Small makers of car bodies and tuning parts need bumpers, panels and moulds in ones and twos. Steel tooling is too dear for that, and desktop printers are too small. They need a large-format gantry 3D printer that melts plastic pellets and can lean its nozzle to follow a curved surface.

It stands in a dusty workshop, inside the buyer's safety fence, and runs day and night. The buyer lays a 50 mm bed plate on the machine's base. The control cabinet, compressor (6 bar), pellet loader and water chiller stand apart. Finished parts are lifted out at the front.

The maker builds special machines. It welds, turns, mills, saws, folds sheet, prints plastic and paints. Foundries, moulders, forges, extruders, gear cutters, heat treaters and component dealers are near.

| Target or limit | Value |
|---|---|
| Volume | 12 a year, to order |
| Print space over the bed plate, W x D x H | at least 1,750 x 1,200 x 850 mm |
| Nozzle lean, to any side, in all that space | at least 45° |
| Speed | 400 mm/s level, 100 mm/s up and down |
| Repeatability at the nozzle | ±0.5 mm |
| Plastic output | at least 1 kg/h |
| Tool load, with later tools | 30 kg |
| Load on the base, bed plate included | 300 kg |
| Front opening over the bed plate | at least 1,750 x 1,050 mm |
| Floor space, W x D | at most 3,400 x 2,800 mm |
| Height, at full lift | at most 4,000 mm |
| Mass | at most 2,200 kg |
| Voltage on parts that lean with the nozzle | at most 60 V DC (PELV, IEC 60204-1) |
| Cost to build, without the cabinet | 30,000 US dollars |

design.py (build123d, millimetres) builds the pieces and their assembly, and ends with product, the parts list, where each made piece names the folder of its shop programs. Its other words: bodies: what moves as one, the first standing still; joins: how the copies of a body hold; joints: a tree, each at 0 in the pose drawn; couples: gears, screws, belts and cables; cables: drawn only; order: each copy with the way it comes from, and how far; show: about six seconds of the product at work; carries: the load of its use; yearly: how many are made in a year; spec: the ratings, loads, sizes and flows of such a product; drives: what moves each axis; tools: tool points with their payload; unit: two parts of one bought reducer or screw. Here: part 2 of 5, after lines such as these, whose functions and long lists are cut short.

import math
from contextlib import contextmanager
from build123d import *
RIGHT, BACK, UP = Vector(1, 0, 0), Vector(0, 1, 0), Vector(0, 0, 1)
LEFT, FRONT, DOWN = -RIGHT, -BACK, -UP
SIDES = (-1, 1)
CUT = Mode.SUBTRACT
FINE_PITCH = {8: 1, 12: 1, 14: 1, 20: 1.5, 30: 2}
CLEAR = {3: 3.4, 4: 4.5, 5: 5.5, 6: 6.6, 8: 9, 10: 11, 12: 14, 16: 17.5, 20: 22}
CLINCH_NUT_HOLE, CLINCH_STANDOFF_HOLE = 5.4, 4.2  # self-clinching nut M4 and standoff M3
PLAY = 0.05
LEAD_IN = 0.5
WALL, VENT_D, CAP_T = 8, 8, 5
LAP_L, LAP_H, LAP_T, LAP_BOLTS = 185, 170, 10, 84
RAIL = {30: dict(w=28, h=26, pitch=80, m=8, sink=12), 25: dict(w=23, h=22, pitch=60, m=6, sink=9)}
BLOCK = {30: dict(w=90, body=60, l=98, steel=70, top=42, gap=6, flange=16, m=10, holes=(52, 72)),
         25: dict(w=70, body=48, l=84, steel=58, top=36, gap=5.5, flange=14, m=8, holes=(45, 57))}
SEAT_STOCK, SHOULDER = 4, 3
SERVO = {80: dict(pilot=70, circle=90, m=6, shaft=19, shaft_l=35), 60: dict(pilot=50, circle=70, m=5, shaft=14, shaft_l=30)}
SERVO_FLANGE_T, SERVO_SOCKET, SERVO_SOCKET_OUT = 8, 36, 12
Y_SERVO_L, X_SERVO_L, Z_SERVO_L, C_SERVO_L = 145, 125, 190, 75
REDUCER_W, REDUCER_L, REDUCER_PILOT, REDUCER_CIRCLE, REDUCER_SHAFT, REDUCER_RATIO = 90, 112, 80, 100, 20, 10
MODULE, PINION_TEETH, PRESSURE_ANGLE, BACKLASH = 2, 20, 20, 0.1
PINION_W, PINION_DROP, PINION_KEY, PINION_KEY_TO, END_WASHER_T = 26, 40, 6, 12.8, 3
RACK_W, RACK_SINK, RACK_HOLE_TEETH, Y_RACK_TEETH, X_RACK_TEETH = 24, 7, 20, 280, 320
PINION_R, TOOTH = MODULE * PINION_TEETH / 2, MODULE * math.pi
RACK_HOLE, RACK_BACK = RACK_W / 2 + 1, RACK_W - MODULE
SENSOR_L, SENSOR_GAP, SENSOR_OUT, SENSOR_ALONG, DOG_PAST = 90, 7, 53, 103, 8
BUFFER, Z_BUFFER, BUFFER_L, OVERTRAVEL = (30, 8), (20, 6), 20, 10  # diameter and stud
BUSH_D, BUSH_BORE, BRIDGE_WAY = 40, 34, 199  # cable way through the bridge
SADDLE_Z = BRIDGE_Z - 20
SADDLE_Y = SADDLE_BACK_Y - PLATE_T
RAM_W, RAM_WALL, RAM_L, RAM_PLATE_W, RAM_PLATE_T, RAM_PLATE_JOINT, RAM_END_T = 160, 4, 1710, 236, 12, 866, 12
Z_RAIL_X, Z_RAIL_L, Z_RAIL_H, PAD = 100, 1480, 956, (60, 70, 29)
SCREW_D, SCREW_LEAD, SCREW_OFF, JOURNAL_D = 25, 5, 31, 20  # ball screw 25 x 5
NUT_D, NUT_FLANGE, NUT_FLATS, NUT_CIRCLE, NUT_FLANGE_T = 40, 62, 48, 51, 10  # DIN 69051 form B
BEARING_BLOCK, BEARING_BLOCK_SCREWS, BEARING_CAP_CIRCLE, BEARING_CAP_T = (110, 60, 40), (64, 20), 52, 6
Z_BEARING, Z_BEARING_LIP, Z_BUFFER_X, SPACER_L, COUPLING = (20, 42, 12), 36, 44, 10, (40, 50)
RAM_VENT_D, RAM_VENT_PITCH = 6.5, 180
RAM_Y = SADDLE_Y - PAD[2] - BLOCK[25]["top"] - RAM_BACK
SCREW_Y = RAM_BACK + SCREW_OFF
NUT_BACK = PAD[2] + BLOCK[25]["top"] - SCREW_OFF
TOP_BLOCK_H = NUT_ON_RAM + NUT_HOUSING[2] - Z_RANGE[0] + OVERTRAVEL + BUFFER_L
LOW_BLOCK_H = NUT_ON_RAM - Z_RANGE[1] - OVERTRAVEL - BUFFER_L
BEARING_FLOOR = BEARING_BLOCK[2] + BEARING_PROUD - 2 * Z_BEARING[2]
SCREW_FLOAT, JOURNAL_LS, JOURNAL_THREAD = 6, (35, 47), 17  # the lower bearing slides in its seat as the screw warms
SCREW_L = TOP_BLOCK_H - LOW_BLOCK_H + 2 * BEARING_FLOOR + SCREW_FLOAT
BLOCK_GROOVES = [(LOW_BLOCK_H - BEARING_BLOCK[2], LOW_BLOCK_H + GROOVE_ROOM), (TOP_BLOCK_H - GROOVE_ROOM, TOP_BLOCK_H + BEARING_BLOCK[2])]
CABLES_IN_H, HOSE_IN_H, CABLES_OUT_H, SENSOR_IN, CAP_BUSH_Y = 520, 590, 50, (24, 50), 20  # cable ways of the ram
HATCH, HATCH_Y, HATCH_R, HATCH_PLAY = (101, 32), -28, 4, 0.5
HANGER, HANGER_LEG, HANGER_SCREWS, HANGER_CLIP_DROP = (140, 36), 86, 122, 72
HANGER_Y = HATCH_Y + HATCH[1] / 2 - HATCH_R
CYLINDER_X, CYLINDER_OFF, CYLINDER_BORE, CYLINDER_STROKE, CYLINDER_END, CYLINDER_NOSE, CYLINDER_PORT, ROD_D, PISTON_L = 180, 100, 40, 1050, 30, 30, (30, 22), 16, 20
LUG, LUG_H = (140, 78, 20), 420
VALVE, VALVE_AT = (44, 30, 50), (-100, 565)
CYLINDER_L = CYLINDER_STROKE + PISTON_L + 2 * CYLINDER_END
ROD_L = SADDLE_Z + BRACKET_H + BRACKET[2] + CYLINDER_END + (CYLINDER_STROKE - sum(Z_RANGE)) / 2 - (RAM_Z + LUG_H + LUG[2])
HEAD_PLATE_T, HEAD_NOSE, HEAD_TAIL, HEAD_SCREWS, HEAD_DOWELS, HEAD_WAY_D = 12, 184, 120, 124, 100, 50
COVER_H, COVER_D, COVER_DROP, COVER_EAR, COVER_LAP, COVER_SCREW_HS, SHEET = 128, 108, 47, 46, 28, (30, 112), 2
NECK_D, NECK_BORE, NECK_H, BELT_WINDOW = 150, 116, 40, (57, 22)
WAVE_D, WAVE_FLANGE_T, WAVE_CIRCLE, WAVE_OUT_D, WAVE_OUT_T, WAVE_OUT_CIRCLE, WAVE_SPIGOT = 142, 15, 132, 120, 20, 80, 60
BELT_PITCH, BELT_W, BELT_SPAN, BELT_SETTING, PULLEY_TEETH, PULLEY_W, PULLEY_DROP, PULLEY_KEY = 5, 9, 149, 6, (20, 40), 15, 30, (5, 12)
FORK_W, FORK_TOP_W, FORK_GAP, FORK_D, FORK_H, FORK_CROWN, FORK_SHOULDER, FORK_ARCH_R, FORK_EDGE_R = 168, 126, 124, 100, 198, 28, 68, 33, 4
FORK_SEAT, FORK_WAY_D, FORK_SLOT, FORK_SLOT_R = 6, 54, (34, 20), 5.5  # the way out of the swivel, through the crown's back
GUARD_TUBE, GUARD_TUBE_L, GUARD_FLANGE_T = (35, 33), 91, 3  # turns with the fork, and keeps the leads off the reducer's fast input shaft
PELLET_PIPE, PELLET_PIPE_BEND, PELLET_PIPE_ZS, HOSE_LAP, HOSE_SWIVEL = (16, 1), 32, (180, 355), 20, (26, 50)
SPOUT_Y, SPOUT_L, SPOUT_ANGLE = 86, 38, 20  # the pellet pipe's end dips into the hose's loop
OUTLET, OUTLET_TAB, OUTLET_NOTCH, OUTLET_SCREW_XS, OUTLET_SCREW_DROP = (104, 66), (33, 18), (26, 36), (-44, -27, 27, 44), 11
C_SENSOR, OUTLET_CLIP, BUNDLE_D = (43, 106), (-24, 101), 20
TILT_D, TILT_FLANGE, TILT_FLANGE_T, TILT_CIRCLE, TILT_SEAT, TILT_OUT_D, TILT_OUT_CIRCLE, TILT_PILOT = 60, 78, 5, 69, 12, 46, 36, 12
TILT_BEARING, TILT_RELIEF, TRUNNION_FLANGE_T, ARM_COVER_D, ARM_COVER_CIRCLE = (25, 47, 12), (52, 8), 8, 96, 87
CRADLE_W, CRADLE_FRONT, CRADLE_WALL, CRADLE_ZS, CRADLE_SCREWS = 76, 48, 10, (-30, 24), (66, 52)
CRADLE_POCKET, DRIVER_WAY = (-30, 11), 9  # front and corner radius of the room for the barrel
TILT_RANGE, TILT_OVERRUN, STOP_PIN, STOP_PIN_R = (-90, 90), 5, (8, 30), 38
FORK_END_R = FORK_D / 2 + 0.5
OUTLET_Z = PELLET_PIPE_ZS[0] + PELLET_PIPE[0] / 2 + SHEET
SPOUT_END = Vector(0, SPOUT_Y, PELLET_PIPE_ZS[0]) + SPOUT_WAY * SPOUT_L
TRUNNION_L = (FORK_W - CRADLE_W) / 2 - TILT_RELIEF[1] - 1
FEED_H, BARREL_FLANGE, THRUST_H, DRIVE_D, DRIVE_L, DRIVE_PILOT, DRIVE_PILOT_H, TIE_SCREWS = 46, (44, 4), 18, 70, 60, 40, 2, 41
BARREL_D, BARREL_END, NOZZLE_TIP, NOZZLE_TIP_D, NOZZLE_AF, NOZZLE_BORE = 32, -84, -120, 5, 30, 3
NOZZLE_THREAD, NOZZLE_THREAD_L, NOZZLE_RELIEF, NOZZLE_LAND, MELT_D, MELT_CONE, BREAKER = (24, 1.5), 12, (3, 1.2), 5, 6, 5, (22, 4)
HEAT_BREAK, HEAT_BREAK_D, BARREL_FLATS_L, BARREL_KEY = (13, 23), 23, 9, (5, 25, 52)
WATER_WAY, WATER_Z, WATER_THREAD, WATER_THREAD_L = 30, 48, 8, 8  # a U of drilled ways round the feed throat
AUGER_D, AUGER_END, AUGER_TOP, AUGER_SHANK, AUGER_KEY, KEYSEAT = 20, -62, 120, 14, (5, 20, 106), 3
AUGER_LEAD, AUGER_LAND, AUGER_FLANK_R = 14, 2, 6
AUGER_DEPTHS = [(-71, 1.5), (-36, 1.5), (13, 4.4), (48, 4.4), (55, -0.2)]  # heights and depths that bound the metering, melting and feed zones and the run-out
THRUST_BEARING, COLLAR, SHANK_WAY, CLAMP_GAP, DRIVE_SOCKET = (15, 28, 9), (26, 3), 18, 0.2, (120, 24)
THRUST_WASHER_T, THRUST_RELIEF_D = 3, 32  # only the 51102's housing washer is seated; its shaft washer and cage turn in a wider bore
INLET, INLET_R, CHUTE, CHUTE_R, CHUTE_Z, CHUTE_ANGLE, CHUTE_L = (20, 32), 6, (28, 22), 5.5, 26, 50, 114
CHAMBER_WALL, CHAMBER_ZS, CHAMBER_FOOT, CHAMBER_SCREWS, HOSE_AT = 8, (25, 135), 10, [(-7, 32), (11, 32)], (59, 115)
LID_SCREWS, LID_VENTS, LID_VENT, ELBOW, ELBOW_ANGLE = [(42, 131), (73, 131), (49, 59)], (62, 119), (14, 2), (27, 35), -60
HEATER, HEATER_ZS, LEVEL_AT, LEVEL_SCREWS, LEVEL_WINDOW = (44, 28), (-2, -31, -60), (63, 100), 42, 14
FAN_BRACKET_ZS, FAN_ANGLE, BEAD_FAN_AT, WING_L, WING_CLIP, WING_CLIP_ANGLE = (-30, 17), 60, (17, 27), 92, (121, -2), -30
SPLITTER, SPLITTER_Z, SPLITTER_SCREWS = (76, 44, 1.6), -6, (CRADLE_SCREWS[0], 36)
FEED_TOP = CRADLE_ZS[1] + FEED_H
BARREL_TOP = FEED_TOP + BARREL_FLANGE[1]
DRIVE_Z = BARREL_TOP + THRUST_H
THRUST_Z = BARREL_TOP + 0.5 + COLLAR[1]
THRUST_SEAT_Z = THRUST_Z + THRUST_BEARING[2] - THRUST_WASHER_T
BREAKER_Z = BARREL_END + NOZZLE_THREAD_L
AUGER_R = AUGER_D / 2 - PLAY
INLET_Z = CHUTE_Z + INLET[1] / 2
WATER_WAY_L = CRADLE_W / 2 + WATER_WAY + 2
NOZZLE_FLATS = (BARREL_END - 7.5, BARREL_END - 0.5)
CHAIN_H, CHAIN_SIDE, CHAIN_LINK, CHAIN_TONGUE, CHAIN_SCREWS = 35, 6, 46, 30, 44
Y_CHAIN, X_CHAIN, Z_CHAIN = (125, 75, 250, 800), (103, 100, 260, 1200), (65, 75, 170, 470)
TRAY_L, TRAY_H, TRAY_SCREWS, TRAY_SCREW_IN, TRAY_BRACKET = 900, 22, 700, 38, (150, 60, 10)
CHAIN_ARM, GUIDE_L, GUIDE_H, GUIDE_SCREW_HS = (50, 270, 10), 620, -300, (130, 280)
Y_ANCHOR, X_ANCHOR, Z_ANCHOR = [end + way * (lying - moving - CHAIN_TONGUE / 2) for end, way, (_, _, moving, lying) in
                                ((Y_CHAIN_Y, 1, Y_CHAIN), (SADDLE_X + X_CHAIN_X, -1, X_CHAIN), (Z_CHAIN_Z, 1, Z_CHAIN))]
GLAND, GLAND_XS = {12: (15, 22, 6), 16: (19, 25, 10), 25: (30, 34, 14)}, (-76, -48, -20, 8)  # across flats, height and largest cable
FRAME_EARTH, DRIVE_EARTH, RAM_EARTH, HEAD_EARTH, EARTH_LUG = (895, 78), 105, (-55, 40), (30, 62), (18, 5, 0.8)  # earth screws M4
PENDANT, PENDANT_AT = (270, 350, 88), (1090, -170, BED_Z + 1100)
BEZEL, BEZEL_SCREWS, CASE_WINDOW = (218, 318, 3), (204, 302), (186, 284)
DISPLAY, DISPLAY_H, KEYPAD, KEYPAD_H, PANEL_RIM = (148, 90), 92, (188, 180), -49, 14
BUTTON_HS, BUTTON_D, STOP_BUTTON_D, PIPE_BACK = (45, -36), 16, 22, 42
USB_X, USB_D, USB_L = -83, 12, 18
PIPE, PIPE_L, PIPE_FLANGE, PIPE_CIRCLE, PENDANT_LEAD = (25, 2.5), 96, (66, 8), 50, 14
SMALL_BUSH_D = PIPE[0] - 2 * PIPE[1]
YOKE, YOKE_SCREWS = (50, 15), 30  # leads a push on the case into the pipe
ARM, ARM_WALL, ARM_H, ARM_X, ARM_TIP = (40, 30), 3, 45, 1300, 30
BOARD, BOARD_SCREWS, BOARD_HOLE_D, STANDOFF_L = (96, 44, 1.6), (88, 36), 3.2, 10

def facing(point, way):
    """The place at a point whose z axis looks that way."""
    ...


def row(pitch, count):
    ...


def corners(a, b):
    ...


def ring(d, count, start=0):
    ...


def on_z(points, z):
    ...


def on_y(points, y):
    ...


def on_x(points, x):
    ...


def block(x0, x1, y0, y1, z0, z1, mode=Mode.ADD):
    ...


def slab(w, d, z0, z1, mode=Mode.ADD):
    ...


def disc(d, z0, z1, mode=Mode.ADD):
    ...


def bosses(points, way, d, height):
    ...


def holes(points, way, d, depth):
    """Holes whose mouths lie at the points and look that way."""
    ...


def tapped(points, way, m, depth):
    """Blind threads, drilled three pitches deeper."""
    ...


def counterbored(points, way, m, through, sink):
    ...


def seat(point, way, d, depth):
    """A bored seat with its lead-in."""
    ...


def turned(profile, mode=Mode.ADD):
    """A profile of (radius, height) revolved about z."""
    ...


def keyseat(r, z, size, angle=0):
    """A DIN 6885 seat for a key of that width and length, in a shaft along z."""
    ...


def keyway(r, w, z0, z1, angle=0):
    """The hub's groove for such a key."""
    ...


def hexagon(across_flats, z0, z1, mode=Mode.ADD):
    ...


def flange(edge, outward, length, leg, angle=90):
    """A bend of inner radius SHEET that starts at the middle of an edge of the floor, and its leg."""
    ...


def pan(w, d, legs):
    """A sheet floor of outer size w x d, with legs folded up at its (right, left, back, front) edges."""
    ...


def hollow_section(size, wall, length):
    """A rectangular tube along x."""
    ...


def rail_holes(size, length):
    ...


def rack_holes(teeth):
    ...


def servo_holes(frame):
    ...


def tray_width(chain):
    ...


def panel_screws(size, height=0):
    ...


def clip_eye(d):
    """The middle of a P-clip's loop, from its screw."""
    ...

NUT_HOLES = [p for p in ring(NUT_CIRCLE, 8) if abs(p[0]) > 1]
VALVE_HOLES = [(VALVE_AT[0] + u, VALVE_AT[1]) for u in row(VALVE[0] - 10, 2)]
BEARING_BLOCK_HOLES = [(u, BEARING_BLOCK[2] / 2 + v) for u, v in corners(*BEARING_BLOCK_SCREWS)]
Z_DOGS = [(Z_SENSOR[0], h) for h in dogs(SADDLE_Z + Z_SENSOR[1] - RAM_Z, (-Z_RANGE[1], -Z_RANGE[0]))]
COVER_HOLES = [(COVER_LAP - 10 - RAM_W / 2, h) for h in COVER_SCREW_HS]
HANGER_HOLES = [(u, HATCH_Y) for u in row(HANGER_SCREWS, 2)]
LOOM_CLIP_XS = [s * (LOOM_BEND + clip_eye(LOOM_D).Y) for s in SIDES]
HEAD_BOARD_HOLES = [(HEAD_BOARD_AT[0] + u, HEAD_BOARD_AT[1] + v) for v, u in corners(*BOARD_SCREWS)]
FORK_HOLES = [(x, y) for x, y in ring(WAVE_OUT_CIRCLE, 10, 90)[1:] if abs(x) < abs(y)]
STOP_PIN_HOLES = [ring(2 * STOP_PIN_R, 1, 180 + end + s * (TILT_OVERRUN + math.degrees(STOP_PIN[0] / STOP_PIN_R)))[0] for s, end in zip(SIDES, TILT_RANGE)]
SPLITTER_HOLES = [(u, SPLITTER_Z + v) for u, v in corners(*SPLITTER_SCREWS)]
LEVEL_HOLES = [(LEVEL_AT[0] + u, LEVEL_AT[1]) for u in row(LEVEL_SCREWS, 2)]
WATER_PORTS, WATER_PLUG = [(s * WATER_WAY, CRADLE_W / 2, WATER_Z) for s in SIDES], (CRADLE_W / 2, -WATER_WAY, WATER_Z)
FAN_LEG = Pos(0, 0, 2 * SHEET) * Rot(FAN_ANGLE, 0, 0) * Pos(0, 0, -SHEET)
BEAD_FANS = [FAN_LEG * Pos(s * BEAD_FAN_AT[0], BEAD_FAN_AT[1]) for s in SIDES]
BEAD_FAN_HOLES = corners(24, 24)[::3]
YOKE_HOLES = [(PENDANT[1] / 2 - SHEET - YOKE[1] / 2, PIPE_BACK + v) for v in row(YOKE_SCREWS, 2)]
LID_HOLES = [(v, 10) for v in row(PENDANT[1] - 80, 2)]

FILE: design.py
def make_chain_guide():
    with BuildPart() as part:
        pan(GUIDE_L, tray_width(Z_CHAIN), (0, 0, TRAY_H, TRAY_H))
        holes([(h - GUIDE_H - GUIDE_L / 2, 0, SHEET) for h in GUIDE_SCREW_HS], UP, CLEAR[5], SHEET)
        holes([(Z_ANCHOR - SADDLE_Z - GUIDE_H - GUIDE_L / 2, v, SHEET) for v in row(CHAIN_SCREWS, 2)], UP, CLEAR[5], SHEET)
    return part.part


# ---------------------------------------------------------------- ram

def make_ram_tube():
    half = RAM_W / 2
    with BuildPart() as part:
        with BuildSketch(Plane.XY.offset(RAM_END_T)):
            RectangleRounded(RAM_W, RAM_W, 2 * RAM_WALL)
            RectangleRounded(RAM_W - 2 * RAM_WALL, RAM_W - 2 * RAM_WALL, RAM_WALL, mode=CUT)
        extrude(amount=RAM_L - 2 * RAM_END_T)
        holes([(half, 0, CABLES_IN_H), (half, 0, HOSE_IN_H)], RIGHT, BUSH_D, RAM_WALL)
        holes([(0, -half, CABLES_OUT_H)], FRONT, BUSH_D, RAM_WALL)
        holes(on_y([SENSOR_IN], half), BACK, SMALL_BUSH_D, RAM_WALL)
        for s in SIDES:
            holes(on_x(COVER_HOLES, s * half), RIGHT * s, 4, RAM_WALL)
    return part.part


def ram_plate(start, end):
    """A length of the plate, on its back: x across, y up. The rails lie against the land between them, and a bearing block sits in a groove across it."""
    t, land = RAM_PLATE_T, Z_RAIL_X - RAIL[25]["w"] / 2
    with BuildPart() as part:
        block(-RAM_PLATE_W / 2, RAM_PLATE_W / 2, start, end, 0, t)
        block(-land, land, start, end, -SHOULDER, 0)
        for low, high in BLOCK_GROOVES:
            block(-land, land, low, high, -SHOULDER, 0, CUT)
        holes([(s * Z_RAIL_X, Z_RAIL_H + v, t) for s in SIDES for v in rail_holes(25, Z_RAIL_L)], UP, 6, t)
        holes([(u, h, t) for u, v in BEARING_BLOCK_HOLES for h in (TOP_BLOCK_H + v, LOW_BLOCK_H - v)], UP, 8, t)
        holes(on_z(Z_DOGS, t), UP, 8, t + SHOULDER)
        holes([(0, (start + end) / 2 + v, t) for v in row(RAM_VENT_PITCH, 4)], UP, RAM_VENT_D, t + SHOULDER)  # vents of the lap
        holes(on_z([SENSOR_IN], t), UP, SMALL_BUSH_D, t + SHOULDER)
    return part.part


def make_lower_ram_plate():
    return ram_plate(SHOULDER, RAM_PLATE_JOINT)


def make_upper_ram_plate():
    return ram_plate(RAM_PLATE_JOINT, RAM_L - RAM_END_T)


def make_ram_flange():
    t = RAM_END_T
    with BuildPart() as part:
        with BuildSketch():
            RectangleRounded(RAM_W, RAM_W, 2 * RAM_WALL)
            Circle(HEAD_WAY_D / 2, mode=CUT)
        extrude(amount=t)
        holes(on_z(corners(HEAD_SCREWS, HEAD_SCREWS), t), UP, 8, t)
        holes(on_z(ring(HEAD_DOWELS, 2), t), UP, 6, t)
    return part.part


def make_ram_cap():
    """Closes the ram, and carries the Z motor on a tongue."""
    t = RAM_END_T
    with BuildPart() as part:
        with BuildSketch() as outline:
            with Locations((0, RAM_PLATE_T / 2)):
                Rectangle(RAM_W, RAM_W + RAM_PLATE_T)
            with Locations((0, SCREW_Y)):
                Rectangle(80, 2 * NUT_BACK - 4)
            fillet(outline.vertices(), 2 * RAM_WALL)
            with Locations((0, HATCH_Y)):
                RectangleRounded(*HATCH, HATCH_R, mode=CUT)  # hatch for the loom
        extrude(amount=t)
        seat((0, SCREW_Y, t), UP, SERVO[60]["pilot"], t)
        holes([(u, SCREW_Y + v, t) for u, v in servo_holes(60)], UP, 5, t)
        holes([(0, CAP_BUSH_Y, t)], UP, BUSH_D, t)
        holes(on_z([RAM_EARTH, *HANGER_HOLES], t), UP, 4, t)
    return part.part


def make_loom_hanger():
    """Lies on its top, with y = 0 on its leg's back. It covers the ram cap's hatch, and its leg carries the loom's two clips."""
    (w, d), leg_w = HANGER, HATCH[0] - 2 * HATCH_PLAY
    with BuildPart() as part:
        with BuildSketch():
            with Locations((0, -d)):
                RectangleRounded(w, d - 3 * SHEET, 5, align=(Align.CENTER, Align.MIN))
                Rectangle(leg_w, d - 2 * SHEET, align=(Align.CENTER, Align.MIN))
        extrude(amount=SHEET)
        flange((0, -2 * SHEET, 0), BACK, leg_w, HANGER_LEG)
        fillet(part.edges().filter_by(Axis.Y).group_by(Axis.Z)[-1], 5)
        holes([(x, y - HANGER_Y, SHEET) for x, y in HANGER_HOLES], UP, CLEAR[4], SHEET)
        holes([(x, 0, HANGER_CLIP_DROP) for x in LOOM_CLIP_XS], BACK, CLEAR[5], SHEET)
    return part.part


def make_rod_lug():
    """Its origin lies on the cylinder's axis."""
    (w, d, t), x0, y1 = LUG, RAM_W / 2 - CYLINDER_X, RAM_Y + RAM_W / 2 - SADDLE_Y + CYLINDER_OFF
    with BuildPart() as part:
        with BuildSketch() as outline:
            with Locations((x0 + w / 2, y1 - d / 2)):
                Rectangle(w, d)
            fillet(outline.vertices().group_by(Axis.X)[-1], 8)
        extrude(amount=t / 2, both=True)
        holes([(0, 0, t / 2)], UP, 12.5, t)
        tapped([(u, y1 - d, 0) for u in row(CHAIN_SCREWS, 2)], FRONT, 5, 10)
    return part.part


def make_bearing_block():
    """Takes the paired bearings at the top of the ball screw and, turned over, the floating one at its foot."""
    w, d, h = BEARING_BLOCK
    with BuildPart() as part:
        block(-w / 2, w / 2, -SCREW_OFF, d - SCREW_OFF, 0, h)
        disc(Z_BEARING_LIP, 0, h, CUT)
        seat((0, 0, h), UP, Z_BEARING[1], h - BEARING_FLOOR)
        tapped(on_z(ring(BEARING_CAP_CIRCLE, 4, 45), h), UP, 4, 11)
        counterbored(on_y(BEARING_BLOCK_HOLES, d - SCREW_OFF), BACK, 8, d, 10)
        tapped([(Z_BUFFER_X, 0, 0)], DOWN, Z_BUFFER[1], 12)
    return part.part


def make_bearing_cap():
    with BuildPart() as part:
        with BuildSketch():
            RectangleRounded(54, 54, 6)
            Circle(Z_BEARING_LIP / 2, mode=CUT)
        extrude(amount=BEARING_CAP_T)
        holes(on_z(ring(BEARING_CAP_CIRCLE, 4, 45), BEARING_CAP_T), UP, CLEAR[4], BEARING_CAP_T)
    return part.part


def make_bearing_spacer():
    with BuildPart() as part:
        disc(JOURNAL_D + 7, 0, SPACER_L)
        seat((0, 0, SPACER_L), UP, JOURNAL_D + 0.2, SPACER_L)
    return part.part


# ---------------------------------------------------------------- swivel head

def make_head_plate():
    """The C servo slides in slots, to tension its belt."""
    t = HEAD_PLATE_T
    with BuildPart() as part:
        with BuildSketch():
            with Locations((0, (HEAD_TAIL - HEAD_NOSE) / 2)):
                RectangleRounded(RAM_W - 1, HEAD_TAIL + HEAD_NOSE, 4)
            Circle(HEAD_WAY_D / 2, mode=CUT)
            with Locations((0, -BELT_SPAN)):
                SlotCenterToCenter(BELT_SETTING, SERVO[60]["pilot"], rotation=90, mode=CUT)
                with Locations(*servo_holes(60)):
                    SlotCenterToCenter(BELT_SETTING, CLEAR[5], rotation=90, mode=CUT)
        extrude(amount=-t)
        holes(on_z(corners(HEAD_SCREWS, HEAD_SCREWS), 0), UP, CLEAR[8], t)
        holes(on_z(ring(HEAD_DOWELS, 2), 0), UP, 6, t)
        holes(on_z(ring(WAVE_CIRCLE, 6), 0), UP, 5, t)
        holes(on_z(HEAD_BOARD_HOLES, 0), UP, 3, t)
        holes(on_z([C_SENSOR], 0), UP, 12, t)
    return part.part


def make_neck_ring():
    with BuildPart() as part:
        disc(NECK_D, 0, NECK_H)
        chamfer(part.edges().filter_by(GeomType.CIRCLE).sort_by(Axis.Z)[0], 2)
        seat((0, 0, 0), DOWN, NECK_BORE, NECK_H)
        holes(on_z(ring(WAVE_CIRCLE, 6), NECK_H), UP, CLEAR[5], NECK_H)
        block(-BELT_WINDOW[0] / 2, BELT_WINDOW[0] / 2, -NECK_D, 0, NECK_H - BELT_WINDOW[1], NECK_H, CUT)
    return part.part


def make_head_cover():
    """Lies on its face: y up, z toward the ram."""
    top, reach, mid = COVER_H / 2 - 2 * SHEET, COVER_D + COVER_LAP, COVER_H / 2 - COVER_DROP
    with BuildPart() as part:
        pan(RAM_W + 2 * SHEET, COVER_H, (reach, reach, COVER_D - 1, COVER_D - 1))
        with BuildSketch(Plane.YZ.offset(RAM_W / 2), Plane.YZ.offset(-RAM_W / 2 - SHEET)):
            Polygon((top, 20), (COVER_H / 2 + COVER_EAR, COVER_D), (COVER_H / 2 + COVER_EAR, reach), (top, reach), align=None)
        extrude(amount=SHEET)
        holes([(RAM_W, h - mid, y + RAM_W / 2 + COVER_D) for y, h in COVER_HOLES], RIGHT, CLEAR[4], 2 * RAM_W)
    return part.part


def fork_outline(gap=True):
    """The fork from the front, about its tilt axis, with or without the gap between its arms."""
    low, arch = -FORK_D / 2 - FORK_EDGE_R - 1, FORK_H - FORK_CROWN
    half = gap * [(FORK_GAP / 2, arch), (FORK_GAP / 2, low)] + [(FORK_W / 2, low), (FORK_W / 2, FORK_H - FORK_SHOULDER), (FORK_TOP_W / 2, FORK_H)]
    with BuildSketch(Plane.XZ) as outline:
        Polygon(*half, *[(-x, z) for x, z in reversed(half)], align=None)
        if gap:
            fillet(outline.vertices().filter_by(lambda v: abs(v.Y - arch) < 0.01), FORK_ARCH_R)
        fillet(outline.vertices().filter_by(lambda v: abs(v.Y - FORK_H + FORK_SHOULDER) < 0.01), 160)
    return outline.sketch


def make_fork():
    with BuildPart() as part:
        extrude(fork_outline(), FORK_D / 2, both=True)
        fillet(part.edges().filter_by(lambda e: abs(abs(e.center().Y) - FORK_D / 2) < 0.01), FORK_EDGE_R)
        with BuildSketch(Plane.YZ):
            Rectangle(2 * FORK_D, FORK_D, align=(Align.CENTER, Align.MAX))
            Circle(FORK_END_R, mode=CUT)
        extrude(amount=FORK_W, both=True, mode=CUT)
        seat((0, 0, FORK_H), UP, WAVE_SPIGOT, FORK_SEAT)
        holes([(0, 0, FORK_H)], UP, FORK_WAY_D, FORK_CROWN)
        with BuildSketch(Plane.XZ):
            with Locations((0, FORK_H - FORK_CROWN)):
                RectangleRounded(FORK_SLOT[0], 2 * FORK_SLOT[1], FORK_SLOT_R)
        extrude(amount=-FORK_D, mode=CUT)
        tapped([(x, FORK_D / 2, OUTLET_Z - OUTLET_SCREW_DROP) for x in OUTLET_SCREW_XS], BACK, 4, 8)
        holes(on_x(STOP_PIN_HOLES, FORK_W / 2), RIGHT, STOP_PIN[0], FORK_W / 4)
        holes(on_z(FORK_HOLES, FORK_H), UP, CLEAR[6], FORK_CROWN)
        holes([(-FORK_W / 2, 0, 0)], LEFT, TILT_FLANGE + 1, TILT_SEAT)
        seat((TILT_SEAT - FORK_W / 2, 0, 0), LEFT, TILT_D, FORK_W / 4)
        holes(on_x(ring(TILT_CIRCLE, 6), TILT_SEAT - FORK_W / 2), LEFT, 4, FORK_W / 4)
        holes([(FORK_W / 2, 0, 0)], RIGHT, *TILT_RELIEF)
        seat((FORK_W / 2 - TILT_RELIEF[1], 0, 0), RIGHT, TILT_BEARING[1], FORK_W / 4)
        for s in SIDES:
            tapped(on_x(ring(ARM_COVER_CIRCLE, 3, 90), s * FORK_W / 2), RIGHT * s, 3, 7)
    return part.part


def make_guard_tube():
    """Its flange is pressed into the fork under the reducer's spigot, and the leads leave by its bell mouth."""
    r, bore, rim, t, top = GUARD_TUBE[0] / 2, GUARD_TUBE[1] / 2, WAVE_SPIGOT / 2 + 0.025, GUARD_FLANGE_T - CLAMP_GAP, GUARD_TUBE_L
    with BuildPart() as part:
        turned([(bore + 3, 0), (rim - LEAD_IN, 0), (rim, LEAD_IN), (rim, t), (r + 2, t), (r, t + 2), (r, top), (bore + LEAD_IN, top), (bore, top - 2), (bore, 3)])
    return part.part


def make_pellet_pipe():
    """Comes down the C axis, and leaves through the crown's back."""
    (d, wall), (low, top) = PELLET_PIPE, PELLET_PIPE_ZS
    with BuildPart() as part:
        with BuildLine(Plane.YZ):
            FilletPolyline((0, top), (0, low), (SPOUT_Y, low), (SPOUT_END.Y, SPOUT_END.Z), radius=PELLET_PIPE_BEND)
        with BuildSketch(Plane.XY.offset(top)):
            Circle(d / 2)
            Circle(d / 2 - wall, mode=CUT)
        sweep()
    return part.part


def make_outlet_bracket():
    """Lies on its top, with y = 0 on the crown's back. It carries the pellet pipe, the leads' clip and the dog that C homes on."""
    (w, d), (tab, leg) = OUTLET, OUTLET_TAB
    with BuildPart() as part:
        with BuildSketch() as outline:
            with Locations((0, d)):
                Rectangle(w, d - 2 * SHEET, align=(Align.CENTER, Align.MAX))
                Rectangle(*OUTLET_NOTCH, align=(Align.CENTER, Align.MAX), mode=CUT)
            fillet(outline.vertices().filter_by(lambda v: v.Y > leg), 5)
            RectangleRounded(w - 2 * tab, 8 * SHEET, SHEET, mode=CUT)
        extrude(amount=SHEET)
        for s in SIDES:
            flange((s * (w - tab) / 2, 2 * SHEET, 0), FRONT, tab, leg)
        holes([(x, 0, OUTLET_SCREW_DROP) for x in OUTLET_SCREW_XS], FRONT, CLEAR[4], SHEET)
        for (x, y), m in ((C_SENSOR, 8), (OUTLET_CLIP, 5)):
            holes([(-x, y - FORK_D / 2, SHEET)], UP, CLEAR[m], SHEET)
    return part.part


def make_arm_cover():
    with BuildPart() as part:
        disc(ARM_COVER_D, 0, SHEET)
        holes(on_z(ring(ARM_COVER_CIRCLE, 3), SHEET), UP, CLEAR[3], SHEET)
    return part.part


def cradle_outline():
    with BuildSketch() as outline:
        with Locations((0, -CRADLE_FRONT)):
            Rectangle(CRADLE_W, CRADLE_W / 2 + CRADLE_FRONT, align=(Align.CENTER, Align.MIN))
        fillet(outline.vertices().group_by(Axis.Y)[0], 5)
    return outline.sketch


def make_cradle():
    """A U about the heated barrel, open at the back; a driver reaches the tilt drive's screws through its right wall."""
    half, (z0, z1) = CRADLE_W / 2, CRADLE_ZS
    with BuildPart() as part:
        with BuildSketch(Plane.XY.offset(z0)):
            add(cradle_outline())
            with Locations((0, CRADLE_POCKET[0])):
                RectangleRounded(CRADLE_W - 2 * CRADLE_WALL, 100, CRADLE_POCKET[1], align=(Align.CENTER, Align.MIN), mode=CUT)
        extrude(amount=z1 - z0)
        holes(on_z(corners(*CRADLE_SCREWS), z1), UP, CLEAR[5], z1 - z0)
        for s in SIDES:
            seat((s * half, 0, 0), RIGHT * s, TILT_PILOT, CRADLE_WALL)
        holes(on_x(ring(TILT_OUT_CIRCLE, 4, 45), -half), LEFT, CLEAR[4], CRADLE_WALL)
        holes(on_x(ring(TILT_OUT_CIRCLE, 4, 45), half), RIGHT, DRIVER_WAY, CRADLE_WALL)
        holes(on_x(ring(TILT_OUT_CIRCLE, 4), half), RIGHT, 4, CRADLE_WALL + 1)
        tapped(on_y(SPLITTER_HOLES, half), BACK, 3, 5)
        holes([(half, -STOP_PIN_R, 0)], RIGHT, STOP_PIN[0], STOP_PIN[1] / 2)
        holes([(half, -STOP_PIN_R, 0)], RIGHT, STOP_PIN[0] - 0.2, STOP_PIN[1] / 2 + 1.5)
    return part.part


def make_trunnion():
    """The bearing slips on, and stands 0.5 proud for the end washer."""
    pilot, journal, shoulder, end = TILT_PILOT / 2 - 0.02, TILT_BEARING[0] / 2 - 0.01, TRUNNION_L - TILT_BEARING[2], TRUNNION_L - 0.5
    with BuildPart() as part:
        turned([(0, -5), (pilot - LEAD_IN, -5), (pilot, LEAD_IN - 5), (pilot, 0), (TILT_OUT_D / 2, 0), (TILT_OUT_D / 2, TRUNNION_FLANGE_T), (journal + 1.5, TRUNNION_FLANGE_T),
                (journal + 1.5, shoulder), (journal, shoulder), (journal, end - 1), (journal - LEAD_IN, end), (0, end)])
        tapped([(0, 0, end)], UP, 6, 14)
        holes(on_z(ring(TILT_OUT_CIRCLE, 4), TRUNNION_FLANGE_T), UP, CLEAR[4], TRUNNION_FLANGE_T)
    return part.part

# ---------------------------------------------------------------- extruder

def chute_section():
    """The foot of the sloping pellet way, whose floor starts at the barrel's inlet."""
    with BuildSketch(Pos(0, BARREL_D / 2, CHUTE_Z) * Rot(CHUTE_ANGLE - 90, 0, 0), mode=Mode.PRIVATE) as section:
        RectangleRounded(*CHUTE, CHUTE_R, align=(Align.CENTER, Align.MAX))
    return section.sketch


def make_feed_block():
    """Cooled by water, which keeps the pellets hard and takes the screw drive's heat."""
    core = WATER_THREAD - FINE_PITCH[WATER_THREAD]
    with BuildPart() as part:
        slab(CRADLE_W, CRADLE_W, CRADLE_ZS[1], FEED_TOP)
        fillet(part.edges().filter_by(Axis.Z), 1.5)
        seat((0, 0, FEED_TOP), UP, BARREL_D, FEED_H)
        keyway(BARREL_D / 2, BARREL_KEY[0], CRADLE_ZS[1], FEED_TOP, -90)
        holes(on_z(corners(TIE_SCREWS, TIE_SCREWS), FEED_TOP), UP, CLEAR[5], FEED_H)
        tapped(on_z(corners(*CRADLE_SCREWS), CRADLE_ZS[1]), DOWN, 5, 12)
        extrude(chute_section(), CHUTE_L, mode=CUT)
        tapped(on_y(CHAMBER_SCREWS, CRADLE_W / 2), BACK, 5, 8)
        for mouths, way in ((WATER_PORTS, BACK), ([WATER_PLUG], RIGHT)):
            holes(mouths, way, core, WATER_WAY_L)
            with Locations(*[facing(Vector(mouth) - way * WATER_WAY_L, -way) for mouth in mouths]):
                Cone(core / 2, 0, 0.3 * core, align=(Align.CENTER, Align.CENTER, Align.MIN), mode=CUT)  # the drill's point
            holes(mouths, way, WATER_THREAD, WATER_THREAD_L)
        tapped(on_y([HEAD_EARTH], CRADLE_W / 2), BACK, 4, 9)
    return part.part


def make_barrel():
    """A key turns its inlet to the chute; two flats take a spanner while the nozzle is changed."""
    r, bore, rim, core = BARREL_D / 2 - 0.03, AUGER_D / 2, BARREL_FLANGE[0] / 2 - PLAY, (NOZZLE_THREAD[0] - NOZZLE_THREAD[1]) / 2
    neck, (z0, z1) = HEAT_BREAK_D / 2, HEAT_BREAK
    with BuildPart() as part:
        turned([(bore, BARREL_END), (r - 1, BARREL_END), (r, BARREL_END + 1), (r, z0), (neck, z0), (neck, z1), (r, z1), (r, FEED_TOP), (rim, FEED_TOP),
                (rim, BARREL_TOP - LEAD_IN), (rim - LEAD_IN, BARREL_TOP), (bore + LEAD_IN, BARREL_TOP), (bore, BARREL_TOP - LEAD_IN)])
        disc(2 * core, BARREL_END, BREAKER_Z + BREAKER[1], CUT)
        disc(NOZZLE_THREAD[0], BARREL_END, BREAKER_Z + 1, CUT)
        keyseat(BARREL_D / 2, BARREL_KEY[2], BARREL_KEY, -90)
        for s in SIDES:
            block(-r, r, s * NOZZLE_AF / 2, s * BARREL_D, BARREL_END, BARREL_END + BARREL_FLATS_L, CUT)
        with BuildSketch(Plane.XZ):
            with Locations((0, INLET_Z)):
                RectangleRounded(*INLET, INLET_R)
        extrude(amount=-BARREL_D, mode=CUT)
    return part.part


def auger_profile():
    """The screw's blank, as (radius, height) from its tip up."""
    shank, journal, collar = AUGER_SHANK / 2 - 0.02, THRUST_BEARING[0] / 2 + 0.005, THRUST_Z - COLLAR[1]
    return [(3.5, AUGER_END - 4), (8, AUGER_END), (AUGER_R, AUGER_END), (AUGER_R, collar), (COLLAR[0] / 2, collar), (COLLAR[0] / 2, THRUST_Z),
            (journal, THRUST_Z), (journal, THRUST_Z + 9), (shank, THRUST_Z + 10), (shank, AUGER_TOP - 1), (shank - 1, AUGER_TOP)]


def auger_channel(z):
    """The channel's section at a height: its place, with x outward from the middle of the root, and the width of the flat between its round flanks."""
    (z0, d0), (z1, d1) = next(zone for zone in zip(AUGER_DEPTHS, AUGER_DEPTHS[1:]) if z <= zone[1][0])
    depth = d0 + (d1 - d0) * math.sin(math.pi / 2 * (z - z0) / (z1 - z0)) ** 2
    flank = math.sqrt(AUGER_FLANK_R ** 2 - (AUGER_FLANK_R - max(depth, d0)) ** 2)
    return Rot(0, 0, 360 * z / AUGER_LEAD) * Pos(AUGER_R - depth, 0, z) * Plane.XZ.location, AUGER_LEAD - AUGER_LAND - 2 * flank


def auger_section(z):
    root, flat = auger_channel(z)
    with BuildSketch(root) as section:
        with Locations((AUGER_FLANK_R, 0)):
            SlotCenterToCenter(flat, 2 * AUGER_FLANK_R, rotation=90)
        with Locations((-math.hypot(root.position.X, root.position.Y), 0)):
            Rectangle(AUGER_D + 1, 2 * AUGER_LEAD, mode=Mode.INTERSECT)
    return section.sketch


def make_extruder_screw():
    """A short three-zone screw: its root rises toward the tip, and presses the pellets 2.9 : 1 against the hot wall."""
    with BuildPart() as part:
        turned([(0, auger_profile()[0][1]), *auger_profile(), (0, AUGER_TOP)])
        keyseat(AUGER_SHANK / 2, AUGER_KEY[2], AUGER_KEY)
        for turn in range(AUGER_DEPTHS[0][0], AUGER_DEPTHS[-1][0], AUGER_LEAD):
            loft([auger_section(turn + AUGER_LEAD * k / 16) for k in range(17)], mode=CUT)
    return part.part


def make_thrust_housing():
    """Clamps the barrel's flange on the feed block; its square back roofs the chute."""
    low = FEED_TOP + CLAMP_GAP
    with BuildPart() as part:
        block(-DRIVE_D / 2, DRIVE_D / 2, -DRIVE_D / 2, CRADLE_W / 2, low, DRIVE_Z)
        fillet(part.edges().filter_by(Axis.Z).group_by(Axis.Y)[-1], 10)
        fillet(part.edges().filter_by(Axis.Z).group_by(Axis.Y)[0], DRIVE_D / 2 - 1)
        seat((0, 0, low), DOWN, BARREL_FLANGE[0], BARREL_TOP - low)
        disc(THRUST_RELIEF_D, BARREL_TOP, THRUST_SEAT_Z, CUT)
        seat((0, 0, THRUST_SEAT_Z), DOWN, THRUST_BEARING[1], THRUST_WASHER_T)
        seat((0, 0, DRIVE_Z), UP, DRIVE_PILOT, DRIVE_PILOT_H)
        disc(SHANK_WAY, low, DRIVE_Z, CUT)
        holes(on_z(corners(TIE_SCREWS, TIE_SCREWS), DRIVE_Z), UP, CLEAR[5], DRIVE_Z - low)
        extrude(chute_section(), CHUTE_L, mode=CUT)
    return part.part


def make_breaker_plate():
    with BuildPart() as part:
        disc(BREAKER[0], 0, BREAKER[1])
        holes(on_z([(0, 0)] + ring(10, 6), BREAKER[1]), UP, 3.5, BREAKER[1])
    return part.part


def make_nozzle():
    """Its end face presses the breaker plate onto the barrel's step."""
    r, (low, high) = NOZZLE_THREAD[0] / 2, NOZZLE_FLATS
    relief, thread = r - NOZZLE_RELIEF[1], high + NOZZLE_RELIEF[0]
    with BuildPart() as part:
        hexagon(NOZZLE_AF, low, high)
        turned([(0, NOZZLE_TIP), (NOZZLE_TIP_D / 2, NOZZLE_TIP), (13, low), (relief, high), (relief, thread), (r, thread), (r, BREAKER_Z - 1.5), (r - 1.5, BREAKER_Z), (0, BREAKER_Z)])
        disc(NOZZLE_BORE, NOZZLE_TIP, BREAKER_Z, CUT)
        turned([(0, NOZZLE_TIP + NOZZLE_LAND), (MELT_D / 2, NOZZLE_TIP + NOZZLE_LAND + 0.3 * MELT_D), (MELT_D / 2, BREAKER_Z - MELT_CONE), (MELT_D / 2 + MELT_CONE, BREAKER_Z), (0, BREAKER_Z)], CUT)
    return part.part


def chamber_wedge(inset):
    """The hopper from the side, so far inside its outer faces."""
    with BuildSketch(mode=Mode.PRIVATE) as wedge:
        with Locations(Location((BARREL_D / 2, CHUTE_Z), CHUTE_ANGLE) * Pos(0, inset - CHAMBER_WALL)):
            Rectangle(CHUTE_L + CHAMBER_WALL - inset, CHUTE_L, align=Align.MIN)
        with Locations((CRADLE_W / 2 + inset, 0)):
            Rectangle(CHUTE_L, CHAMBER_ZS[1] - inset, align=Align.MIN, mode=Mode.INTERSECT)
    return wedge.sketch


def chamber_room():
    """The room for pellets, with the chute that leads out of it."""
    with BuildSketch(mode=Mode.PRIVATE) as room:
        add(chamber_wedge(CHAMBER_WALL))
        with Locations(Location((BARREL_D / 2, CHUTE_Z), CHUTE_ANGLE)):
            Rectangle(CHUTE_L - CHUTE[1], CHUTE[1], align=Align.MIN)
        fillet(room.vertices(), CHUTE_R)
    return room.sketch


def make_pellet_chamber():
    """A wedge hopper, open toward its lid on the left; its whole floor is the chute's slope."""
    side, w = Plane.YZ.offset(-CHUTE[0] / 2), CHUTE[0] + CHAMBER_WALL
    with BuildPart() as part:
        with BuildSketch(side) as outline:
            add(chamber_wedge(0))
            with Locations((CRADLE_W / 2, CHAMBER_ZS[0])):
                Rectangle(CHAMBER_FOOT, FEED_H, align=Align.MIN)
            fillet(outline.vertices().group_by(Axis.Y)[1], 11)
        extrude(amount=w)
        extrude(side * chamber_room(), CHUTE[0], mode=CUT)
        holes(on_x([HOSE_AT], w - CHUTE[0] / 2), RIGHT, 20, CHAMBER_WALL)
        holes(on_y(CHAMBER_SCREWS, CRADLE_W / 2), FRONT, CLEAR[5], CHAMBER_FOOT)
        tapped(on_x(LID_SCREWS + LEVEL_HOLES, -CHUTE[0] / 2), LEFT, 3, 8)
    return part.part


def make_vent_lid():
    """Lets the conveying air out and keeps the pellets in; the level sensor looks through it."""
    with BuildPart() as part:
        with BuildSketch() as outline:
            add(chamber_wedge(0))
            fillet(outline.vertices(), 1)
            with Locations(LID_VENTS):
                with GridLocations(2 * LID_VENT[1] + 0.5, 0, 6, 1):
                    SlotOverall(*LID_VENT, rotation=90, mode=CUT)
        extrude(amount=SHEET)
        holes(on_z([LEVEL_AT], SHEET), UP, LEVEL_WINDOW, SHEET)
        holes(on_z(LID_SCREWS + LEVEL_HOLES, SHEET), UP, CLEAR[3], SHEET)
    return part.part


def make_fan_bracket():
    """Lies on the cradle's back, with y down, and shields the splitter board from the heaters. The sloping leg aims two fans behind the nozzle, and the wing holds the leads."""
    way, (low, high) = Plane(FAN_LEG).z_dir, FAN_BRACKET_ZS
    with BuildPart() as part:
        block(-CRADLE_W / 2, CRADLE_W / 2, low - high, 0, 0, SHEET)
        flange((0, 0, 0), BACK, CRADLE_W, 50, FAN_ANGLE)
        flange((-CRADLE_W / 2, (low - high) / 2 - SHEET, 0), LEFT, high - low - 2 * SHEET, WING_L)
        holes([(u, low - z, SHEET) for u, z in SPLITTER_HOLES], UP, CLEAR[3], SHEET)
        holes([(-CRADLE_W / 2, low - WING_CLIP[1], WING_CLIP[0] - CRADLE_W / 2)], RIGHT, CLEAR[5], 2 * SHEET)
        holes([fan.position for fan in BEAD_FANS], way, 26, SHEET)
        holes([(fan * Pos(*p)).position for fan in BEAD_FANS for p in BEAD_FAN_HOLES], way, CLEAR[3], SHEET)
    return part.part


# ---------------------------------------------------------------- pendant and boards

def make_pendant_case():
    """Lies on its face: y up, z toward the machine."""
    w, h, d = PENDANT
    with BuildPart() as part:
        pan(w, h, (d, d, d, d))
        with BuildSketch():
            RectangleRounded(*CASE_WINDOW, 3)
        extrude(amount=SHEET, mode=CUT)
        holes(on_z(corners(*BEZEL_SCREWS), SHEET), UP, CLINCH_NUT_HOLE, SHEET)
        holes(on_x([(v, d - z) for v, z in LID_HOLES] + YOKE_HOLES, w / 2), RIGHT, CLEAR[4], w)
        holes([(w / 2, v, PIPE_BACK) for v in BUTTON_HS], RIGHT, BUTTON_D + 0.3, SHEET)
        holes([(-w / 2, BUTTON_HS[0], PIPE_BACK)], LEFT, STOP_BUTTON_D + 0.3, SHEET)  # IEC 60947-5-1 cut-out
        holes([(0, h / 2, PIPE_BACK)], BACK, PIPE[0] + 3, SHEET)
        holes([(u, h / 2, PIPE_BACK + v) for u, v in ring(PIPE_CIRCLE, 4, 45)], BACK, CLEAR[5], SHEET)
    return part.part


def make_pendant_yoke():
    (w, t), length = YOKE, PENDANT[0] - 2 * SHEET
    with BuildPart() as part:
        slab(length, w, -t, 0)
        holes([(0, 0, 0)], UP, PIPE[0] + 3, t)
        holes(on_z(ring(PIPE_CIRCLE, 4, 45), 0), UP, CLEAR[5], t)
        for s in SIDES:
            tapped([(s * length / 2, v, -t / 2) for v in row(YOKE_SCREWS, 2)], RIGHT * s, 4, 8)
    return part.part


def make_pendant_lid():
    w, h, _ = PENDANT
    with BuildPart() as part:
        pan(w - 2 * SHEET, h - 2 * SHEET - 1, (20, 20, 0, 0))
        holes(on_x(LID_HOLES, w / 2), RIGHT, CLINCH_NUT_HOLE, w)
        holes(on_z(corners(*BOARD_SCREWS), SHEET), UP, CLINCH_STANDOFF_HOLE, SHEET)
    return part.part


def make_bezel():
    w, h, t = BEZEL
    with BuildPart() as part:
        with BuildSketch():
            RectangleRounded(w, h, 5)
            for size, height in ((DISPLAY, DISPLAY_H), (KEYPAD, KEYPAD_H)):
                with Locations((0, height)):
                    RectangleRounded(size[0] - 2 * PANEL_RIM + 2, size[1] - 2 * PANEL_RIM + 2, 2, mode=CUT)
        extrude(amount=t)
        holes(on_z(corners(*BEZEL_SCREWS), t), UP, CLEAR[4], t)
        holes([(USB_X, DISPLAY_H, t)], UP, USB_D + 0.5, t)
        holes(on_z(panel_screws(DISPLAY, DISPLAY_H) + panel_screws(KEYPAD, KEYPAD_H), t), UP, CLEAR[3], t)
    return part.part


def make_pendant_pipe():
    with BuildPart() as part:
        disc(PIPE[0], PIPE_FLANGE[1], PIPE_L)
        disc(PIPE[0] - 2 * PIPE[1], 0, PIPE_L, CUT)
    return part.part


def make_pipe_flange():
    d, t = PIPE_FLANGE
    with BuildPart() as part:
        disc(d, 0, t)
        disc(PIPE[0] - 2 * PIPE[1], 0, t, CUT)
        holes(on_z(ring(PIPE_CIRCLE, 4, 45), t), UP, 5, t)
    return part.part


def make_pendant_arm():
    length = ARM_X + ARM[0] / 2 - PENDANT_AT[0] + ARM_TIP
    with BuildPart() as part:
        hollow_section(ARM, ARM_WALL, length)
        holes([(ARM_TIP - length / 2, 0, ARM[1] / 2)], UP, PIPE[0], ARM[1])
    return part.part


def make_arm_stub():
    with BuildPart() as part:
        hollow_section(ARM, ARM_WALL, CAP_T - LAP_T - PENDANT_AT[1] - PIPE_BACK - ARM[0] / 2)
        holes([(0, 0, -ARM[1] / 2)], DOWN, VENT_D, ARM_WALL)
    return part.part


def make_io_board():
    with BuildPart() as part:
        slab(*BOARD[:2], 0, BOARD[2])
        holes(on_z(corners(*BOARD_SCREWS), BOARD[2]), UP, BOARD_HOLE_D, BOARD[2])
    return part.part


def make_splitter_board():
    with BuildPart() as part:
        slab(*SPLITTER[:2], 0, SPLITTER[2])
        holes(on_z(corners(*SPLITTER_SCREWS), SPLITTER[2]), UP, BOARD_HOLE_D, SPLITTER[2])
    return part.part


# ---------------------------------------------------------------- bought parts, drawn to their catalogue sizes

CAP_HEAD = {3: (5.5, 2.5), 4: (7, 3), 5: (8.5, 4), 6: (10, 5), 8: (13, 6), 10: (16, 8)}
BUTTON_HEAD = {3: (5.7, 2), 4: (7.6, 2.5), 5: (9.5, 3), 6: (10.5, 4), 8: (14, 5)}


def make_screw(m, length):
    head, key = CAP_HEAD[m]
    with BuildPart() as part:
        disc(m, -length, 0)
        disc(head, 0, m)
        hexagon(key, m / 2, m, CUT)
    return part.part


def make_button_screw(m, length):
    head, key = BUTTON_HEAD[m]
    with BuildPart() as part:
        turned([(0, -length), (m / 2, -length), (m / 2, 0), (head / 2, 0), (head / 2, 0.15 * m), (0.42 * m, 0.55 * m), (0, 0.55 * m)])
        hexagon(key, 0.2 * m, m, CUT)
    return part.part


def make_beam_bolt():
    with BuildPart() as part:
        disc(16, -170, 0)
        hexagon(24, 0, 10)
    return part.part


def make_nut(m, across_flats, height):
    with BuildPart() as part:
        hexagon(across_flats, 0, height)
        disc(m, 0, height, CUT)
    return part.part


def make_lock_nut(m, across_flats, height):
    with BuildPart() as part:
        hexagon(across_flats, 0, height - 1.6)
        disc(across_flats - 0.8, 0, height)  # collar with the nylon ring
        disc(m, 0, height, CUT)
    return part.part


def make_clinch_nut():
    with BuildPart() as part:
        disc(7.9, 0, 2)
        disc(CLINCH_NUT_HOLE, -0.9, 0)
        disc(4, -0.9, 2, CUT)
    return part.part


def make_earth_lug():
    length, d, t = EARTH_LUG
    with BuildPart() as part:
        disc(8, 0, t)
        block(0, length / 2 + 1, -1.5, 1.5, 0, t)
        bosses([(length / 2, 0, d / 2 + 0.2)], RIGHT, d, length / 2)
        disc(4.3, 0, t, CUT)
    return part.part


def make_cable_clip(d):
    """Its ear lies on z = 0, and the cable runs along x."""
    eye = clip_eye(d)
    with BuildPart() as part:
        block(-6, 6, eye.Y, 6, 0, SHEET)
        bosses([eye + LEFT * 7], RIGHT, 2 * eye.Z - 0.4, 14)
        holes([eye + RIGHT * 7], RIGHT, d, 14)
        disc(CLEAR[5], 0, SHEET, CUT)
    return part.part


def make_gland(m):
    across_flats, height, bore = GLAND[m]
    with BuildPart() as part:
        turned([(0, -8), (m / 2, -8), (m / 2, 5.5), (across_flats / 2, 5.5), (across_flats / 2, height - 5), (m / 2, height), (0, height)])
        hexagon(across_flats, 0, 3.5)
        disc(bore, -8, height, CUT)
    return part.part


def make_ring(bore, outside, height):
    """A washer, a round standoff, or one ring of a bearing."""
    with BuildPart() as part:
        disc(outside, 0, height)
        disc(bore, 0, height, CUT)
    return part.part


def make_dowel(d, length):
    with BuildPart() as part:
        disc(d, 0, length)
        chamfer(part.edges().filter_by(GeomType.CIRCLE), 0.6)
    return part.part


def make_key(w, length):
    with BuildPart() as part:
        with BuildSketch(Plane.YZ):
            SlotOverall(length, w, rotation=90)
        extrude(amount=w)
    return part.part


def make_standoff():
    with BuildPart() as part:
        hexagon(5.5, 0, STANDOFF_L)
        disc(3, -6, 0)
        disc(3, 3, STANDOFF_L, CUT)
    return part.part


def make_levelling_foot():
    with BuildPart() as part:
        turned([(0, 0), (40, 0), (40, 4), (16, 9), (10, 9), (10, 80), (0, 80)])
        hexagon(24, 9, 16)
    return part.part


def rail_section(size, play=0.0):
    w, h = RAIL[size]["w"] / 2 + play, RAIL[size]["h"]
    half = [(w, 0), (w, 0.3 * h), (w - 3, 0.42 * h), (w - 3, 0.58 * h), (w, 0.7 * h), (w, h - 2), (w - 2, h + play)]
    with BuildSketch(Plane.YZ) as section:
        Polygon(*half, *[(-y, z) for y, z in reversed(half)], align=None)
    return section.sketch


def make_rail(size, length):
    rail = RAIL[size]
    with BuildPart() as part:
        extrude(rail_section(size), length / 2, both=True)
        counterbored([(u, 0, rail["h"]) for u in rail_holes(size, length)], UP, rail["m"], rail["h"], rail["sink"])
    return part.part


def make_block(size):
    b = BLOCK[size]
    with BuildPart() as part:
        slab(b["steel"], b["w"], b["top"] - b["flange"], b["top"])
        slab(b["l"], b["body"], b["gap"], b["top"] - 1)  # ball returns and wipers
        bosses([(b["l"] / 2, 0, b["top"] - 7)], RIGHT, 7, 8)  # grease nipple
        extrude(rail_section(size, PLAY), b["l"], both=True, mode=CUT)
        holes(on_z(corners(*b["holes"]), b["top"]), UP, b["m"], b["flange"])
    return part.part


def make_rack(teeth):
    """Along x, with its pitch line on y = 0 and its teeth toward -y."""
    slope, end = math.tan(math.radians(PRESSURE_ANGLE)), teeth * TOOTH / 2
    root, tip = 1.25 * MODULE, -MODULE
    flanks = [(x + side * (TOOTH / 4 + y * slope), y) for x in row(TOOTH, teeth) for side, y in ((-1, root), (-1, tip), (1, tip), (1, root))]
    with BuildPart() as part:
        with BuildSketch():
            Polygon((-end, root), *flanks, (end, root), (end, RACK_BACK), (-end, RACK_BACK), align=None)
        extrude(amount=RACK_W)
        counterbored([(u, RACK_HOLE, RACK_W) for u in rack_holes(teeth)], UP, 6, RACK_W, RACK_SINK)
    return part.part


def make_servo(frame, length):
    """Its flange lies on z = 0, the shaft points down and the socket toward +y."""
    servo, body = SERVO[frame], length - 22
    with BuildPart() as part:
        with BuildSketch():
            RectangleRounded(frame, frame, 3)
        extrude(amount=SERVO_FLANGE_T)
        with BuildSketch():
            Rectangle(frame, frame)
            with Locations(*corners(frame, frame)):
                RectangleRounded(0.38 * frame, 0.38 * frame, 5, mode=CUT)
        extrude(amount=body)
        turned([(0, body), (0.45 * frame, body), (0.45 * frame, length - 3), (0.45 * frame - 3, length), (0, length)])  # encoder cap
        disc(servo["pilot"] - PLAY, -3, 0)
        bosses([(0, frame / 2, length - SERVO_SOCKET)], BACK, 17, SERVO_SOCKET_OUT)  # keyed socket for power, brake and encoder
        holes(on_z(servo_holes(frame), SERVO_FLANGE_T), UP, CLEAR[servo["m"]], SERVO_FLANGE_T)
        disc(servo["shaft"] + 2 * PLAY, -3, body + PLAY, CUT)
        disc(frame / 2 + 1, 15 - PLAY, body - 12 + PLAY, CUT)
    return part.part


def make_rotor(frame, length):
    with BuildPart() as part:
        disc(SERVO[frame]["shaft"], -SERVO[frame]["shaft_l"], length - 22)
        chamfer(part.edges().sort_by(Axis.Z)[0], LEAD_IN)
        disc(frame / 2, 15, length - 34)
    return part.part


def make_keyed_rotor():
    with BuildPart() as part:
        add(make_rotor(60, C_SERVO_L))
        keyseat(SERVO[60]["shaft"] / 2, PULLEY_W / 2 - PULLEY_DROP, PULLEY_KEY, 180)
    return part.part


def make_reducer():
    with BuildPart() as part:
        for z0, z1 in ((0, 10), (REDUCER_L - 24, REDUCER_L)):
            with BuildSketch(Plane.XY.offset(z0)):
                RectangleRounded(REDUCER_W, REDUCER_W, 8)
            extrude(amount=z1 - z0)
        disc(REDUCER_PILOT - PLAY, -3, REDUCER_L - 24)
        turned([(0, -3), (12.55, -3), (12.55, 19.95), (29, 19.95), (29, 55.05), (7, 55.05), (7, 69.95), (18.05, 69.95), (18.05, 104.05), (14, 104.05),
                (14, REDUCER_L - 4), (SERVO[80]["pilot"] / 2, REDUCER_L - 4), (SERVO[80]["pilot"] / 2, REDUCER_L), (0, REDUCER_L)], CUT)
        holes(on_z(ring(REDUCER_CIRCLE, 4, 45), 0), DOWN, 6, 10)
        holes(on_z(servo_holes(80), REDUCER_L), UP, 6, 16)
    return part.part


def make_reducer_output():
    end = 0.5 - PINION_DROP
    with BuildPart() as part:
        disc(REDUCER_SHAFT, end, 0)
        disc(25, PINION_W - PINION_DROP, 20)
        disc(56, 20, 55)  # planet carrier
        disc(6, end, end + 16, CUT)
        with Locations((REDUCER_SHAFT / 2 - 3.5, 0, PINION_W / 2 - PINION_DROP)):
            add(make_key(PINION_KEY, 20), mode=CUT)
    return part.part


def make_reducer_input():
    with BuildPart() as part:
        disc(12, 55.5, 70)  # sun shaft
        disc(36, 70, 104)  # clamp hub
        disc(SERVO[80]["shaft"], 75, 104, CUT)
    return part.part


def make_buffer(d, m):
    with BuildPart() as part:
        turned([(0, -10), (m / 2, -10), (m / 2, 0), (d / 2, 0), (d / 2, BUFFER_L - 2), (d / 2 - 2, BUFFER_L), (0, BUFFER_L)])
    return part.part


def make_limit_sensor():
    with BuildPart() as part:
        disc(12, 0, SENSOR_L - 4)
        disc(9, SENSOR_L - 4, SENSOR_L)
    return part.part


def make_cable_bush(hole, bore, length):
    with BuildPart() as part:
        disc(hole + 0.6, -length, 0)
        disc(hole + 6, 0, 2)
        disc(bore, -length, 2, CUT)
    return part.part


def make_ball_screw():
    """z = 0 is the shoulder under the upper bearings."""
    with BuildPart() as part:
        disc(SCREW_D, -SCREW_L, 0)
        disc(JOURNAL_D, -SCREW_L - JOURNAL_LS[0], JOURNAL_LS[1])
        disc(SERVO[60]["shaft"], JOURNAL_LS[1], 80)
    return part.part


def make_ball_nut():
    with BuildPart() as part:
        disc(NUT_FLANGE, 0, NUT_FLANGE_T)
        slab(NUT_FLANGE, NUT_FLATS, 0, NUT_FLANGE_T, Mode.INTERSECT)
        disc(NUT_D - PLAY, -40, 0)
        disc(SCREW_D + 2 * PLAY, -40, NUT_FLANGE_T, CUT)
        holes(on_z(NUT_HOLES, NUT_FLANGE_T), UP, CLEAR[6], NUT_FLANGE_T)
    return part.part


def make_coupling():
    (d, length), bore = COUPLING, SERVO[60]["shaft"] / 2
    with BuildPart() as part:
        turned([(bore, 0), (d / 2, 0), (d / 2, 18), (d / 2 - 3, 18), (d / 2 - 3, length - 18), (d / 2, length - 18), (d / 2, length), (bore, length)])
        holes([(13, d / 2, z) for z in (9, length - 9)], BACK, 9, 14)  # clamp screws
    return part.part


def make_balance_cylinder():
    with BuildPart() as part:
        disc(CYLINDER_NOSE, -24, 0)
        disc(CYLINDER_BORE + 3, 0, CYLINDER_L)
        for z in (0, CYLINDER_L - 36):
            disc(CYLINDER_BORE + 7, z, z + 36)
        bosses([(0, 0, CYLINDER_PORT[1])], RIGHT, 12, CYLINDER_PORT[0])
        disc(CYLINDER_BORE, CYLINDER_END, CYLINDER_L - CYLINDER_END, CUT)
        disc(ROD_D + 2 * PLAY, -24, CYLINDER_END, CUT)
        disc(ROD_D + 8, 16, CYLINDER_END, CUT)
        holes([(CYLINDER_PORT[0], 0, CYLINDER_PORT[1])], RIGHT, 6, CYLINDER_PORT[0])
        disc(5, CYLINDER_L - CYLINDER_END, CYLINDER_L, CUT)  # breather
    return part.part


def make_piston_rod():
    with BuildPart() as part:
        disc(12, -36, 0)
        disc(ROD_D, 0, ROD_L)
        disc(CYLINDER_BORE - 2 * PLAY, ROD_L, ROD_L + PISTON_L)
    return part.part


def make_balance_valve():
    w, d, h = VALVE
    with BuildPart() as part:
        slab(w, h, 0, d)
        disc(22, d, d + 18)
        holes([(x - VALVE_AT[0], 0, d) for x, _ in VALVE_HOLES], UP, CLEAR[4], d)
    return part.part
